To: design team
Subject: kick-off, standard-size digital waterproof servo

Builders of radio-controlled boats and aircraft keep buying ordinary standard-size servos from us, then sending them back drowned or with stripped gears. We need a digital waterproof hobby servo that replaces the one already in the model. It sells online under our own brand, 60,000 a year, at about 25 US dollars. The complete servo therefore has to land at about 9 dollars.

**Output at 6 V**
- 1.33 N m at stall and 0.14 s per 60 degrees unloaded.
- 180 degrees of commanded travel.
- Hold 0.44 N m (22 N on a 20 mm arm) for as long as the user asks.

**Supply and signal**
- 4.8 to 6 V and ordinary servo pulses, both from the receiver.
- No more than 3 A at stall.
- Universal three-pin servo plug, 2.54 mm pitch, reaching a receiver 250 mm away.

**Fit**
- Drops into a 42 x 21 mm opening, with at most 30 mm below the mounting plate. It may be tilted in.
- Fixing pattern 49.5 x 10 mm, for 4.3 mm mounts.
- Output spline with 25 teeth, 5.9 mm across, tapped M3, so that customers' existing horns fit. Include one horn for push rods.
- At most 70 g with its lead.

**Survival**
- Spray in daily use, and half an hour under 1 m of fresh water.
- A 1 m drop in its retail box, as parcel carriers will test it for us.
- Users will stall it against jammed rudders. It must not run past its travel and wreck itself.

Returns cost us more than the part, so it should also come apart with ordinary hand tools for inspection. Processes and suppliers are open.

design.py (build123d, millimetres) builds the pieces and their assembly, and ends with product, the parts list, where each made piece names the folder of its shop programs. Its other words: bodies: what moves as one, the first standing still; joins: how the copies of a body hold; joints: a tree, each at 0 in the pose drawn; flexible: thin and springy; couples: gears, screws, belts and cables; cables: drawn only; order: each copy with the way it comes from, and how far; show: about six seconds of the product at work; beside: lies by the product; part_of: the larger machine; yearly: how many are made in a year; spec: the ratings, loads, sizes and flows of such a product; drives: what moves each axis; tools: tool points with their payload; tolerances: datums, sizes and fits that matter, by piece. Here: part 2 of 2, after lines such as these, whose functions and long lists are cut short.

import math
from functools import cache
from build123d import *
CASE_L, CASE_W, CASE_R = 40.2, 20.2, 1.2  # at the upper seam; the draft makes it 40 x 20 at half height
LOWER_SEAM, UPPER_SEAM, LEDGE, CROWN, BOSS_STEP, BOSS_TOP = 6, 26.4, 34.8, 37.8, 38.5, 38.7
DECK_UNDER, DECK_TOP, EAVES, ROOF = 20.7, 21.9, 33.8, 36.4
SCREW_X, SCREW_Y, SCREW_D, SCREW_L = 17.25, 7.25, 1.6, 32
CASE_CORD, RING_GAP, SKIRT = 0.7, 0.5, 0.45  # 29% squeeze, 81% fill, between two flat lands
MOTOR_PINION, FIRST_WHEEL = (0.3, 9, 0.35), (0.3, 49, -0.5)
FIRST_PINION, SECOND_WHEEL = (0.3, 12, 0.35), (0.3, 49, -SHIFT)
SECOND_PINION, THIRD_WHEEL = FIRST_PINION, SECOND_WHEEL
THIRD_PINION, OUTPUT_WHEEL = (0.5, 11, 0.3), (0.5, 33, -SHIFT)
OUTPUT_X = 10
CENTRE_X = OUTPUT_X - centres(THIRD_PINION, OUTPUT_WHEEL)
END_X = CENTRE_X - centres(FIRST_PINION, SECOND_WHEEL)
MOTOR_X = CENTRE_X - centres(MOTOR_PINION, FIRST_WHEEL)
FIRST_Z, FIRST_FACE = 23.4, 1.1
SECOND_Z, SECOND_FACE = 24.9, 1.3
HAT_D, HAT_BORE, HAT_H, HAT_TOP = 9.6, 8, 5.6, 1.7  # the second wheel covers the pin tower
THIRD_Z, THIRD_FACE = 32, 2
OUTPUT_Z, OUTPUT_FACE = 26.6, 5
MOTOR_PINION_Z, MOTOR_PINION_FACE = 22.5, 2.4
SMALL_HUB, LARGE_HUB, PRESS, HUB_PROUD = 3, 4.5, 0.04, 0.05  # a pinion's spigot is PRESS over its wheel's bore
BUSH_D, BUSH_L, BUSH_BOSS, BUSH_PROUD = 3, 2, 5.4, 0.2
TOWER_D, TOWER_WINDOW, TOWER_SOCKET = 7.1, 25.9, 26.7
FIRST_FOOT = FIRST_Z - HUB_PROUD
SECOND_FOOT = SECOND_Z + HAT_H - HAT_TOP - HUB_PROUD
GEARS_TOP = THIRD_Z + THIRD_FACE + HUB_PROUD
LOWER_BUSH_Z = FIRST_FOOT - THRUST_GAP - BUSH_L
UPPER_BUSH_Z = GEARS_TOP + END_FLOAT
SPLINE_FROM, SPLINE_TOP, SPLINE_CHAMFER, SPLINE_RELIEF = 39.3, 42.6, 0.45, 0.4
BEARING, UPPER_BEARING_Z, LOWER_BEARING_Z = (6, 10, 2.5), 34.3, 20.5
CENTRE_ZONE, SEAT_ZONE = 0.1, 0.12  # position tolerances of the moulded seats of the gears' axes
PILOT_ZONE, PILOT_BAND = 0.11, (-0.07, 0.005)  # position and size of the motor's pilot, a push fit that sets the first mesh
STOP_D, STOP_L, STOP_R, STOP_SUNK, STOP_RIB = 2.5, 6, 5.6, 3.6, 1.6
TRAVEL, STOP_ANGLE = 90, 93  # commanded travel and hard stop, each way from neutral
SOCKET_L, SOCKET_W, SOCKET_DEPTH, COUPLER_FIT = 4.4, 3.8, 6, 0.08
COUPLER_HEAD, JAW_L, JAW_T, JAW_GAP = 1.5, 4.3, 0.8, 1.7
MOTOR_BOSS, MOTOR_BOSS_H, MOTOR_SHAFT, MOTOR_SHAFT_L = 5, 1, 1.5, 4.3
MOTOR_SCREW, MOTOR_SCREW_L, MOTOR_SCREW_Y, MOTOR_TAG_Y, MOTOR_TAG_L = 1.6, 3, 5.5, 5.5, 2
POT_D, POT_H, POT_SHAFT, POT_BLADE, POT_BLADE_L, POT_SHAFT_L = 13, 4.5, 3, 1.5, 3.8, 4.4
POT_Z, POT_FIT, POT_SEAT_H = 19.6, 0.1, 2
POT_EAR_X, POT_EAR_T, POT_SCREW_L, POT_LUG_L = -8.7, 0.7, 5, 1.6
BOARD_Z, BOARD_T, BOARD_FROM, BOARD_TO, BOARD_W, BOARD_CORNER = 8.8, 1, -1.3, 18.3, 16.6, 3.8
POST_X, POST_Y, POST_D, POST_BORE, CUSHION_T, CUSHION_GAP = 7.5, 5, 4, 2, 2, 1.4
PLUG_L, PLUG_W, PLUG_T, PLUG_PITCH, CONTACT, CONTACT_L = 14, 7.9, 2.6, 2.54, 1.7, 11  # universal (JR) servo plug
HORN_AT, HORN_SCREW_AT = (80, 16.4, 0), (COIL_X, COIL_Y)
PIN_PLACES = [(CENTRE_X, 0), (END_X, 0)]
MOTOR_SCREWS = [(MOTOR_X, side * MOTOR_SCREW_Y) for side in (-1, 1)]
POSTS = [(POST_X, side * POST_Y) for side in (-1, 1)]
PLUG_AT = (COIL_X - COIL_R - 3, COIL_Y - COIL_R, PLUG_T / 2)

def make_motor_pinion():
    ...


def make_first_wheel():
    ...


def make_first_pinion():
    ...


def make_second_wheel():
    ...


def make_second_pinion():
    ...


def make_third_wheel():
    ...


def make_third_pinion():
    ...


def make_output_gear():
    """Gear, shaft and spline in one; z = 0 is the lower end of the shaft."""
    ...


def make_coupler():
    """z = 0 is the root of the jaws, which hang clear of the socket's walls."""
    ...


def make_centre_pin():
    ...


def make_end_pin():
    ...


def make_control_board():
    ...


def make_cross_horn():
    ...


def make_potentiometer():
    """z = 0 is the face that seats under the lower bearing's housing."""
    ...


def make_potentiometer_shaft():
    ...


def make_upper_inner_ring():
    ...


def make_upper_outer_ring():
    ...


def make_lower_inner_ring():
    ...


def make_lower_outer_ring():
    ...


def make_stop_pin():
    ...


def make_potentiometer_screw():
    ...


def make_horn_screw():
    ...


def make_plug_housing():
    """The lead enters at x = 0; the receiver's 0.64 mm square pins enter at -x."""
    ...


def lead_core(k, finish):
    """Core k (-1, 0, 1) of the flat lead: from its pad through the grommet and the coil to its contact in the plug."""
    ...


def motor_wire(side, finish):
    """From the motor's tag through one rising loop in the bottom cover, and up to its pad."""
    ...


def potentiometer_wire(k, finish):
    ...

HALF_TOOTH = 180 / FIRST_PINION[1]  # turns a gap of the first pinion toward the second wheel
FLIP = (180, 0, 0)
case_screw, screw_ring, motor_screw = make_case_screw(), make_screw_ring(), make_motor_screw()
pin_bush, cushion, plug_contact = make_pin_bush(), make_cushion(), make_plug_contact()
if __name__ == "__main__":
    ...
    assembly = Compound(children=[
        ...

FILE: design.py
        *[Location((x, y, DECK_TOP)) * motor_screw for x, y in MOTOR_SCREWS],  # Motor screw
        Location((MOTOR_X, 0, MOTOR_PINION_Z)) * make_motor_pinion(),  # Motor pinion-1
        Location((CENTRE_X, 0, FIRST_Z)) * make_first_wheel(),  # First wheel-1
        Location((CENTRE_X, 0, FIRST_FOOT), HALF_TOOTH) * make_first_pinion(),  # First pinion-1
        Location((END_X, 0, SECOND_Z)) * make_second_wheel(),  # Second wheel-1
        Location((END_X, 0, SECOND_FOOT)) * make_second_pinion(),  # Second pinion-1
        Location((CENTRE_X, 0, THIRD_Z)) * make_third_wheel(),  # Third wheel-1
        Location((CENTRE_X, 0, GEARS_TOP), FLIP) * make_third_pinion(),  # Third pinion-1
        Location((OUTPUT_X, 0, LOWER_BEARING_Z)) * make_output_gear(),  # Output gear-1
        Location((OUTPUT_X, 0, LOWER_BEARING_Z + SOCKET_DEPTH - COUPLER_HEAD)) * make_coupler(),  # Coupler-1
        Location((OUTPUT_X + STOP_R, 0, OUTPUT_Z + OUTPUT_FACE - STOP_SUNK)) * make_stop_pin(),  # Stop pin-1
        Location((CENTRE_X, 0, LOWER_BUSH_Z)) * make_centre_pin(),  # Centre pin-1
        Location((END_X, 0, TOWER_SOCKET)) * make_end_pin(),  # End pin-1
        Location((CENTRE_X, 0, LOWER_BUSH_Z)) * pin_bush,  # Pin bush-1
        *[Location((x, y, UPPER_BUSH_Z)) * pin_bush for x, y in PIN_PLACES],  # Pin bush
        Location((OUTPUT_X, 0, UPPER_BEARING_Z)) * make_upper_inner_ring(),  # Upper inner ring-1
        Location((OUTPUT_X, 0, UPPER_BEARING_Z)) * make_upper_outer_ring(),  # Upper outer ring-1
        Location((OUTPUT_X, 0, LOWER_BEARING_Z)) * make_lower_inner_ring(),  # Lower inner ring-1
        Location((OUTPUT_X, 0, LOWER_BEARING_Z)) * make_lower_outer_ring(),  # Lower outer ring-1
        Location((OUTPUT_X, 0, POT_Z)) * make_potentiometer(),  # Potentiometer-1
        Location((OUTPUT_X, 0, POT_Z)) * make_potentiometer_shaft(),  # Potentiometer shaft-1
        Location((OUTPUT_X + POT_EAR_X, 0, POT_Z - POT_H - POT_EAR_T), FLIP) * make_potentiometer_screw(),  # Potentiometer screw-1
        Location((0, 0, BOARD_Z)) * make_control_board(),  # Control board-1
        *[Location((x, y, BOARD_Z - CUSHION_GAP)) * cushion for x, y in POSTS],  # Cushion
        Location(PLUG_AT) * make_plug_housing(),  # Plug housing-1
        *[Location(PLUG_AT) * Location((1 - PLUG_L, k * PLUG_PITCH, 0)) * plug_contact for k in (-1, 0, 1)],  # Plug contact
        Location(HORN_AT, 45) * make_cross_horn(),  # Cross horn-1
        Location((*HORN_SCREW_AT, 2.4), FLIP) * make_horn_screw(),  # Horn screw-1
    ])

RED, UP, DOWN = "#ee2a1c plastic", [0, 0, 1], [0, 0, -1]
MOTOR_NAME = "brushed DC motor 16 x 16, 6 V, 22000 rpm, stall 7.7 mN m at 3.2 A, suppressed by a ring varistor"
POT_NAME = "servo potentiometer 13 mm, 5k linear, 270 deg, flatted 3 mm shaft"
BEARING_NAME = "ball bearing MR106 6 x 10 x 2.5"
PLUG_NAME = "servo plug, universal (JR), 3 crimp contacts at 2.54 mm, 3 A"


def made(folder, material, finish):
    return {"folder": folder, "material": material, "finish": finish}


def copies(name, count):
    return [f"{name}-{k + 1}" for k in range(count)]


def hinge(name, x, z):
    return {"name": name, "type": "hinge", "on": "frame", "moves": name, "at": [x, 0, z], "axis": UP}


def mesh(follows, drive, pinion, wheel, between):
    return {"follows": follows, "drive": drive, "ratio": -wheel[1] / pinion[1], "between": between}


def gear_seats(centre_z, output_z, end_z, *others):
    """A case part's seats of the centre pin, the output bearing and the end pin, from these heights up; the mould's core pins are corrected to them."""
    seats = [[x, 0, z + BUSH_L / 2] for x, z in ((CENTRE_X, centre_z), (OUTPUT_X, output_z), (END_X, end_z))]
    return {"datums": [[0, (CASE_W - SKIRT) / 2, UPPER_SEAM], *seats[:2]],
            "features": [{"at": at, "position": zone} for at, zone in zip(seats, (CENTRE_ZONE, SEAT_ZONE, SEAT_ZONE))] + list(others)}


product = {
    "name": "Digital waterproof hobby servo",
    "yearly": 60000,
    "part_of": "radio-controlled model, whose receiver feeds and commands it",
    "pieces": {
        "Top cover": made("top_cover", "PA6-GF30", RED),
        "Middle case": made("middle_case", "PA6-GF30", RED),
        "Bottom cover": made("bottom_cover", "PA6-GF30", RED),
        "Grommet": made("grommet", "rubber NBR", "black rubber"),
        "Cushion": made("cushion", "foam", "black foam"),
        "Output gear": made("output_gear", "brass C360", "brass"),
        "Third wheel": made("third_wheel", "alloy steel 42CrMo4", "dark grey phosphated steel"),
        "Second wheel": made("second_wheel", "brass C360", "brass"),
        "First wheel": made("first_wheel", "brass C360", "brass"),
        "Motor pinion": made("motor_pinion", "brass C360", "brass"),
        "Third pinion": made("third_pinion", "alloy steel 42CrMo4", "dark grey phosphated steel"),
        "Second pinion": made("second_pinion", "alloy steel 42CrMo4", "dark grey phosphated steel"),
        "First pinion": made("first_pinion", "alloy steel 42CrMo4", "dark grey phosphated steel"),
        "Centre pin": made("centre_pin", "bearing steel 100Cr6", "ground steel"),
        "End pin": made("end_pin", "bearing steel 100Cr6", "ground steel"),
        "Pin bush": made("pin_bush", "brass C360", "brass"),
        "Coupler": {**made("coupler", "acetal (POM)", "white plastic"), "flexible": True},
        "Control board": made("control_board", "FR4", "green"),
        "Cross horn": made("cross_horn", "PA6-GF30", "black plastic"),
        "Motor": {"bought": MOTOR_NAME, "material": "steel", "finish": "zinc steel", "grams": 15.5,
                  "threads": [{"male": False, "d": MOTOR_SCREW, "pitch": 0.35, "from": [0, y, 0], "to": [0, y, -MOTOR_SCREW_L]} for _, y in MOTOR_SCREWS]},
        "Motor shaft": {"bought": MOTOR_NAME, "material": "steel", "finish": "steel", "grams": 0.3},
        "Potentiometer": {"bought": POT_NAME, "material": "PBT-GF30", "finish": "black plastic", "grams": 1.2},
        "Potentiometer shaft": {"bought": POT_NAME, "material": "steel", "finish": "steel", "grams": 0.35},
        "Upper inner ring": {"bought": BEARING_NAME, "material": "bearing steel", "finish": "ground steel", "grams": 0.2},
        "Upper outer ring": {"bought": BEARING_NAME, "material": "bearing steel", "finish": "ground steel", "grams": 0.4},
        "Lower inner ring": {"bought": BEARING_NAME, "material": "bearing steel", "finish": "ground steel", "grams": 0.2},
        "Lower outer ring": {"bought": BEARING_NAME, "material": "bearing steel", "finish": "ground steel", "grams": 0.4},
        "Stop pin": {"bought": "hardened dowel pin 2.5 m6 x 6, steel, ISO 8734", "material": "hardened steel, 60 HRC", "finish": "ground steel", "grams": 0.23},
        "Upper case ring": {"bought": "O-ring 33 x 0.7, NBR 70", "material": "rubber NBR", "finish": "black rubber", "grams": 0.05},
        "Lower case ring": {"bought": "O-ring 33 x 0.7, NBR 70", "material": "rubber NBR", "finish": "black rubber", "grams": 0.05},
        "Shaft ring": {"bought": "ORING 6x1", "material": "rubber NBR"},
        "Backup washer": {"bought": "PTFE washer 6.1 x 8.8 x 0.2", "material": "PTFE", "finish": "white plastic", "grams": 0.01},
        "Screw ring": {"bought": "ORING 1.6x0.5", "material": "rubber NBR"},
        "Case screw": {"bought": "washer-head screw for plastics 1.6 x 32, cross recess, washer 4.2", "material": "steel", "finish": "blackened steel", "grams": 0.58,
                       "threads": [{"male": True, "d": SCREW_D, "pitch": -0.7, "from": [0, 0, -20], "to": [0, 0, -SCREW_L]}]},  # plain where its ring seals
        "Potentiometer screw": {"bought": "TAPPING 1.6x5"},
        "Motor screw": {"bought": "ISO7045 M1.6x3"},  # with a thread-locking patch
        "Horn screw": {"bought": "ISO7045 M3x6", "finish": "blackened steel"},  # with a thread-locking patch
        "Plug housing": {"bought": PLUG_NAME, "material": "PBT-GF30", "finish": "black plastic", "grams": 0.25},
        "Plug contact": {"bought": PLUG_NAME, "material": "phosphor bronze", "finish": "gold", "grams": 0.06},
    },
    "bodies": {
        "frame": ["Middle case-1"],
        "output": ["Output gear-1", "Stop pin-1", "Upper inner ring-1", "Lower inner ring-1", "Coupler-1", "Potentiometer shaft-1"],
        "third gear": ["Third wheel-1", "Third pinion-1"],
        "second gear": ["Second wheel-1", "Second pinion-1"],
        "first gear": ["First wheel-1", "First pinion-1"],
        "rotor": ["Motor shaft-1", "Motor pinion-1"],
    },
    "joins": [
        ["Motor pinion-1", "Motor shaft-1", "press"],
        ["First pinion-1", "First wheel-1", "press"],
        ["Second pinion-1", "Second wheel-1", "press"],
        ["Third pinion-1", "Third wheel-1", "press"],
        ["Stop pin-1", "Output gear-1", "press"],
        ["Coupler-1", "Output gear-1", "press"],
        ["Coupler-1", "Potentiometer shaft-1", "clamp"],
        ["Upper outer ring-1", "Top cover-1", "press"],
        ["Lower outer ring-1", "Middle case-1", "press"],
        ["Pin bush-1", "Middle case-1", "press"],
        ["Pin bush-2", "Top cover-1", "press"],
        ["Pin bush-3", "Top cover-1", "press"],
        *[[name, other, "glue"] for name in copies("Cushion", 2) for other in ("Bottom cover-1", "Control board-1")],
    ],
    "tolerances": {
        "Middle case": gear_seats(LOWER_BUSH_Z, LOWER_BEARING_Z, TOWER_SOCKET,
                                  {"at": [MOTOR_X, 0, DECK_UNDER + MOTOR_BOSS_H / 2], "size": list(PILOT_BAND), "position": PILOT_ZONE}),
        "Top cover": gear_seats(UPPER_BUSH_Z, UPPER_BEARING_Z, UPPER_BUSH_Z),
        "Third pinion": {"features": [{"at": [(LARGE_HUB + PRESS) / 2, 0, THIRD_FACE / 2], "size": "h7"}]},
    },
    "joints": [
        {**hinge("output", OUTPUT_X, UPPER_BEARING_Z), "range": [-TRAVEL, TRAVEL]},  # the controller's; the stop pin meets its ribs at STOP_ANGLE
        hinge("third gear", CENTRE_X, THIRD_Z),
        hinge("second gear", END_X, SECOND_Z + HAT_H),
        hinge("first gear", CENTRE_X, FIRST_Z),
        hinge("rotor", MOTOR_X, DECK_UNDER),
    ],
    "couples": [
        mesh("third gear", "output", THIRD_PINION, OUTPUT_WHEEL, ["Third pinion-1", "Output gear-1"]),
        mesh("second gear", "third gear", SECOND_PINION, THIRD_WHEEL, ["Second pinion-1", "Third wheel-1"]),
        mesh("first gear", "second gear", FIRST_PINION, SECOND_WHEEL, ["First pinion-1", "Second wheel-1"]),
        mesh("rotor", "first gear", MOTOR_PINION, FIRST_WHEEL, ["Motor pinion-1", "First wheel-1"]),
    ],
    "drives": [{"joint": "output", "by": ["Motor-1", "Motor shaft-1"], "rated": 0.44, "peak": 1.33, "speed": 429, "brake": False}],
    "tools": [{"on": "Output gear-1", "at": [OUTPUT_X, 0, SPLINE_TOP], "payload_kg": 2.2}],
    # Rails: 4.8 to 6 V from the receiver, 2.3 to 2.5 A at stall, by the plug and the red and brown cores (24 AWG) to J1;
    #   3.3 V, 10 mA, from the regulator U2 for the controller U1 and the potentiometer.
    # Motor: bridge of Q1 to Q4 (5 A or more each), level shifters Q5 and Q6, two 26 AWG wires from M1's pads.
    # Potentiometer: three 30 AWG wires from RV1's pads, the wiper to U1's converter. Command pulse: orange core, through R5 to U1.
    # It has no brake, fuse or stop button. U1's firmware closes the position loop and keeps the bridge's dead time;
    #   it opens the bridge when the pulses stop, and cuts the duty back when the winding or the board gets hot.
    #   It reads the supply through R6 to limit the motor's current.
    # The lead's three cores are one flat ribbon
    "cables": [
        lead_core(-1, "#7a3424 plastic"), lead_core(0, "#e01818 plastic"), lead_core(1, "#ff9a1e plastic"),
        motor_wire(1, "red plastic"), motor_wire(-1, "black plastic"),
        potentiometer_wire(-1, "red plastic"), potentiometer_wire(0, "yellow plastic"), potentiometer_wire(1, "green plastic"),
    ],
    "order": [
        {"put": ["Middle case-1"]},
        {"put": ["Pin bush-1"], "from": UP, "travel": 10},
        {"put": ["Lower inner ring-1", "Lower outer ring-1"], "from": UP, "travel": 10},  # both bearings are pressed by their outer rings
        {"group": "motor", "steps": [{"put": ["Motor-1", "Motor shaft-1"]}, {"put": ["Motor pinion-1"], "from": UP, "travel": 5}]},
        {"put": ["@motor"], "from": DOWN, "travel": 25},
        {"put": copies("Motor screw", 2), "from": UP, "travel": 12},
        {"put": ["Potentiometer-1", "Potentiometer shaft-1"], "from": DOWN, "travel": 30},  # with its three wires on
        {"put": ["Potentiometer screw-1"], "from": DOWN, "travel": 20},
        {"put": ["Centre pin-1", "End pin-1"], "from": UP, "travel": 15},

        # Each pinion's bore is sized last: it is reamed to 2 H7 again, and washed, once its wheel is pressed on.
        {"group": "first gear", "steps": [{"put": ["First wheel-1"]}, {"put": ["First pinion-1"], "from": UP, "travel": 4}]},
        {"put": ["@first gear"], "from": UP, "travel": 15},
        {"group": "second gear", "steps": [{"put": ["Second wheel-1"]}, {"put": ["Second pinion-1"], "from": UP, "travel": 5}]},
        {"put": ["@second gear"], "from": UP, "travel": 15},
        {"group": "output gear", "steps": [
            {"put": ["Output gear-1"]},
            {"put": ["Stop pin-1"], "from": UP, "travel": 16},
            {"put": ["Coupler-1"], "from": DOWN, "travel": 8}]},
        {"put": ["@output gear"], "from": UP, "travel": 18},
        {"group": "third gear", "steps": [{"put": ["Third wheel-1"]}, {"put": ["Third pinion-1"], "from": DOWN, "travel": 5}]},
        {"put": ["@third gear"], "from": UP, "travel": 18},
        {"put": ["Upper case ring-1"], "from": UP, "travel": 20},
        {"group": "top cover", "steps": [
            {"put": ["Top cover-1"]},
            {"put": ["Pin bush-2", "Pin bush-3"], "from": DOWN, "travel": 12},
            {"put": ["Shaft ring-1"], "from": DOWN, "travel": 13},
            {"put": ["Backup washer-1"], "from": DOWN, "travel": 12},
            {"put": ["Upper inner ring-1", "Upper outer ring-1"], "from": DOWN, "travel": 12}]},
        {"put": ["@top cover"], "from": UP, "travel": 20},
        # Board and grommet both ride on the bottom cover, so the lead between them never moves: its ends stand up
        #   through the board and are soldered from above. The ring then drops over the board onto the lip.
        {"group": "bottom cover", "steps": [
            {"put": ["Bottom cover-1"]},
            {"put": copies("Cushion", 2), "from": UP, "travel": 5},
            {"put": ["Grommet-1"], "from": UP, "travel": 8},  # with the lead threaded through
            {"put": ["Control board-1"], "from": UP, "travel": 8},  # with the motor's two wires on
            {"put": ["Lower case ring-1"], "from": UP, "travel": 8}]},
        # The five looped wires are soldered while the cover still stands 15 mm off.
        {"put": ["@bottom cover"], "from": DOWN, "travel": 15},
        {"put": copies("Screw ring", 4), "from": DOWN, "travel": 5},
        {"put": copies("Case screw", 4), "from": DOWN, "travel": 36},
        {"put": ["Plug housing-1", *copies("Plug contact", 3)], "from": UP, "travel": 10},
        {"put": ["Cross horn-1", "Horn screw-1"], "from": UP, "travel": 10},
    ],
    "beside": ["Cross horn-1", "Horn screw-1"],  # supplied loose; the user fits them at the angle that the linkage needs
    "show": [
        {"move": {"output": TRAVEL}, "seconds": 1.2},
        {"move": {"output": -TRAVEL}, "seconds": 2},
        {"move": {"output": 30}, "seconds": 1.2},
        {"move": {"output": -30}, "seconds": 0.8},
        {"move": {"output": 0}, "seconds": 0.8},
    ],
    "spec": {"grams": 60, "volts": 6, "watts": 13.8, "mates": [["Output gear-1", "M3"]], "loads": [{"joint": "output", "newton_metres": 1.33}]},
}
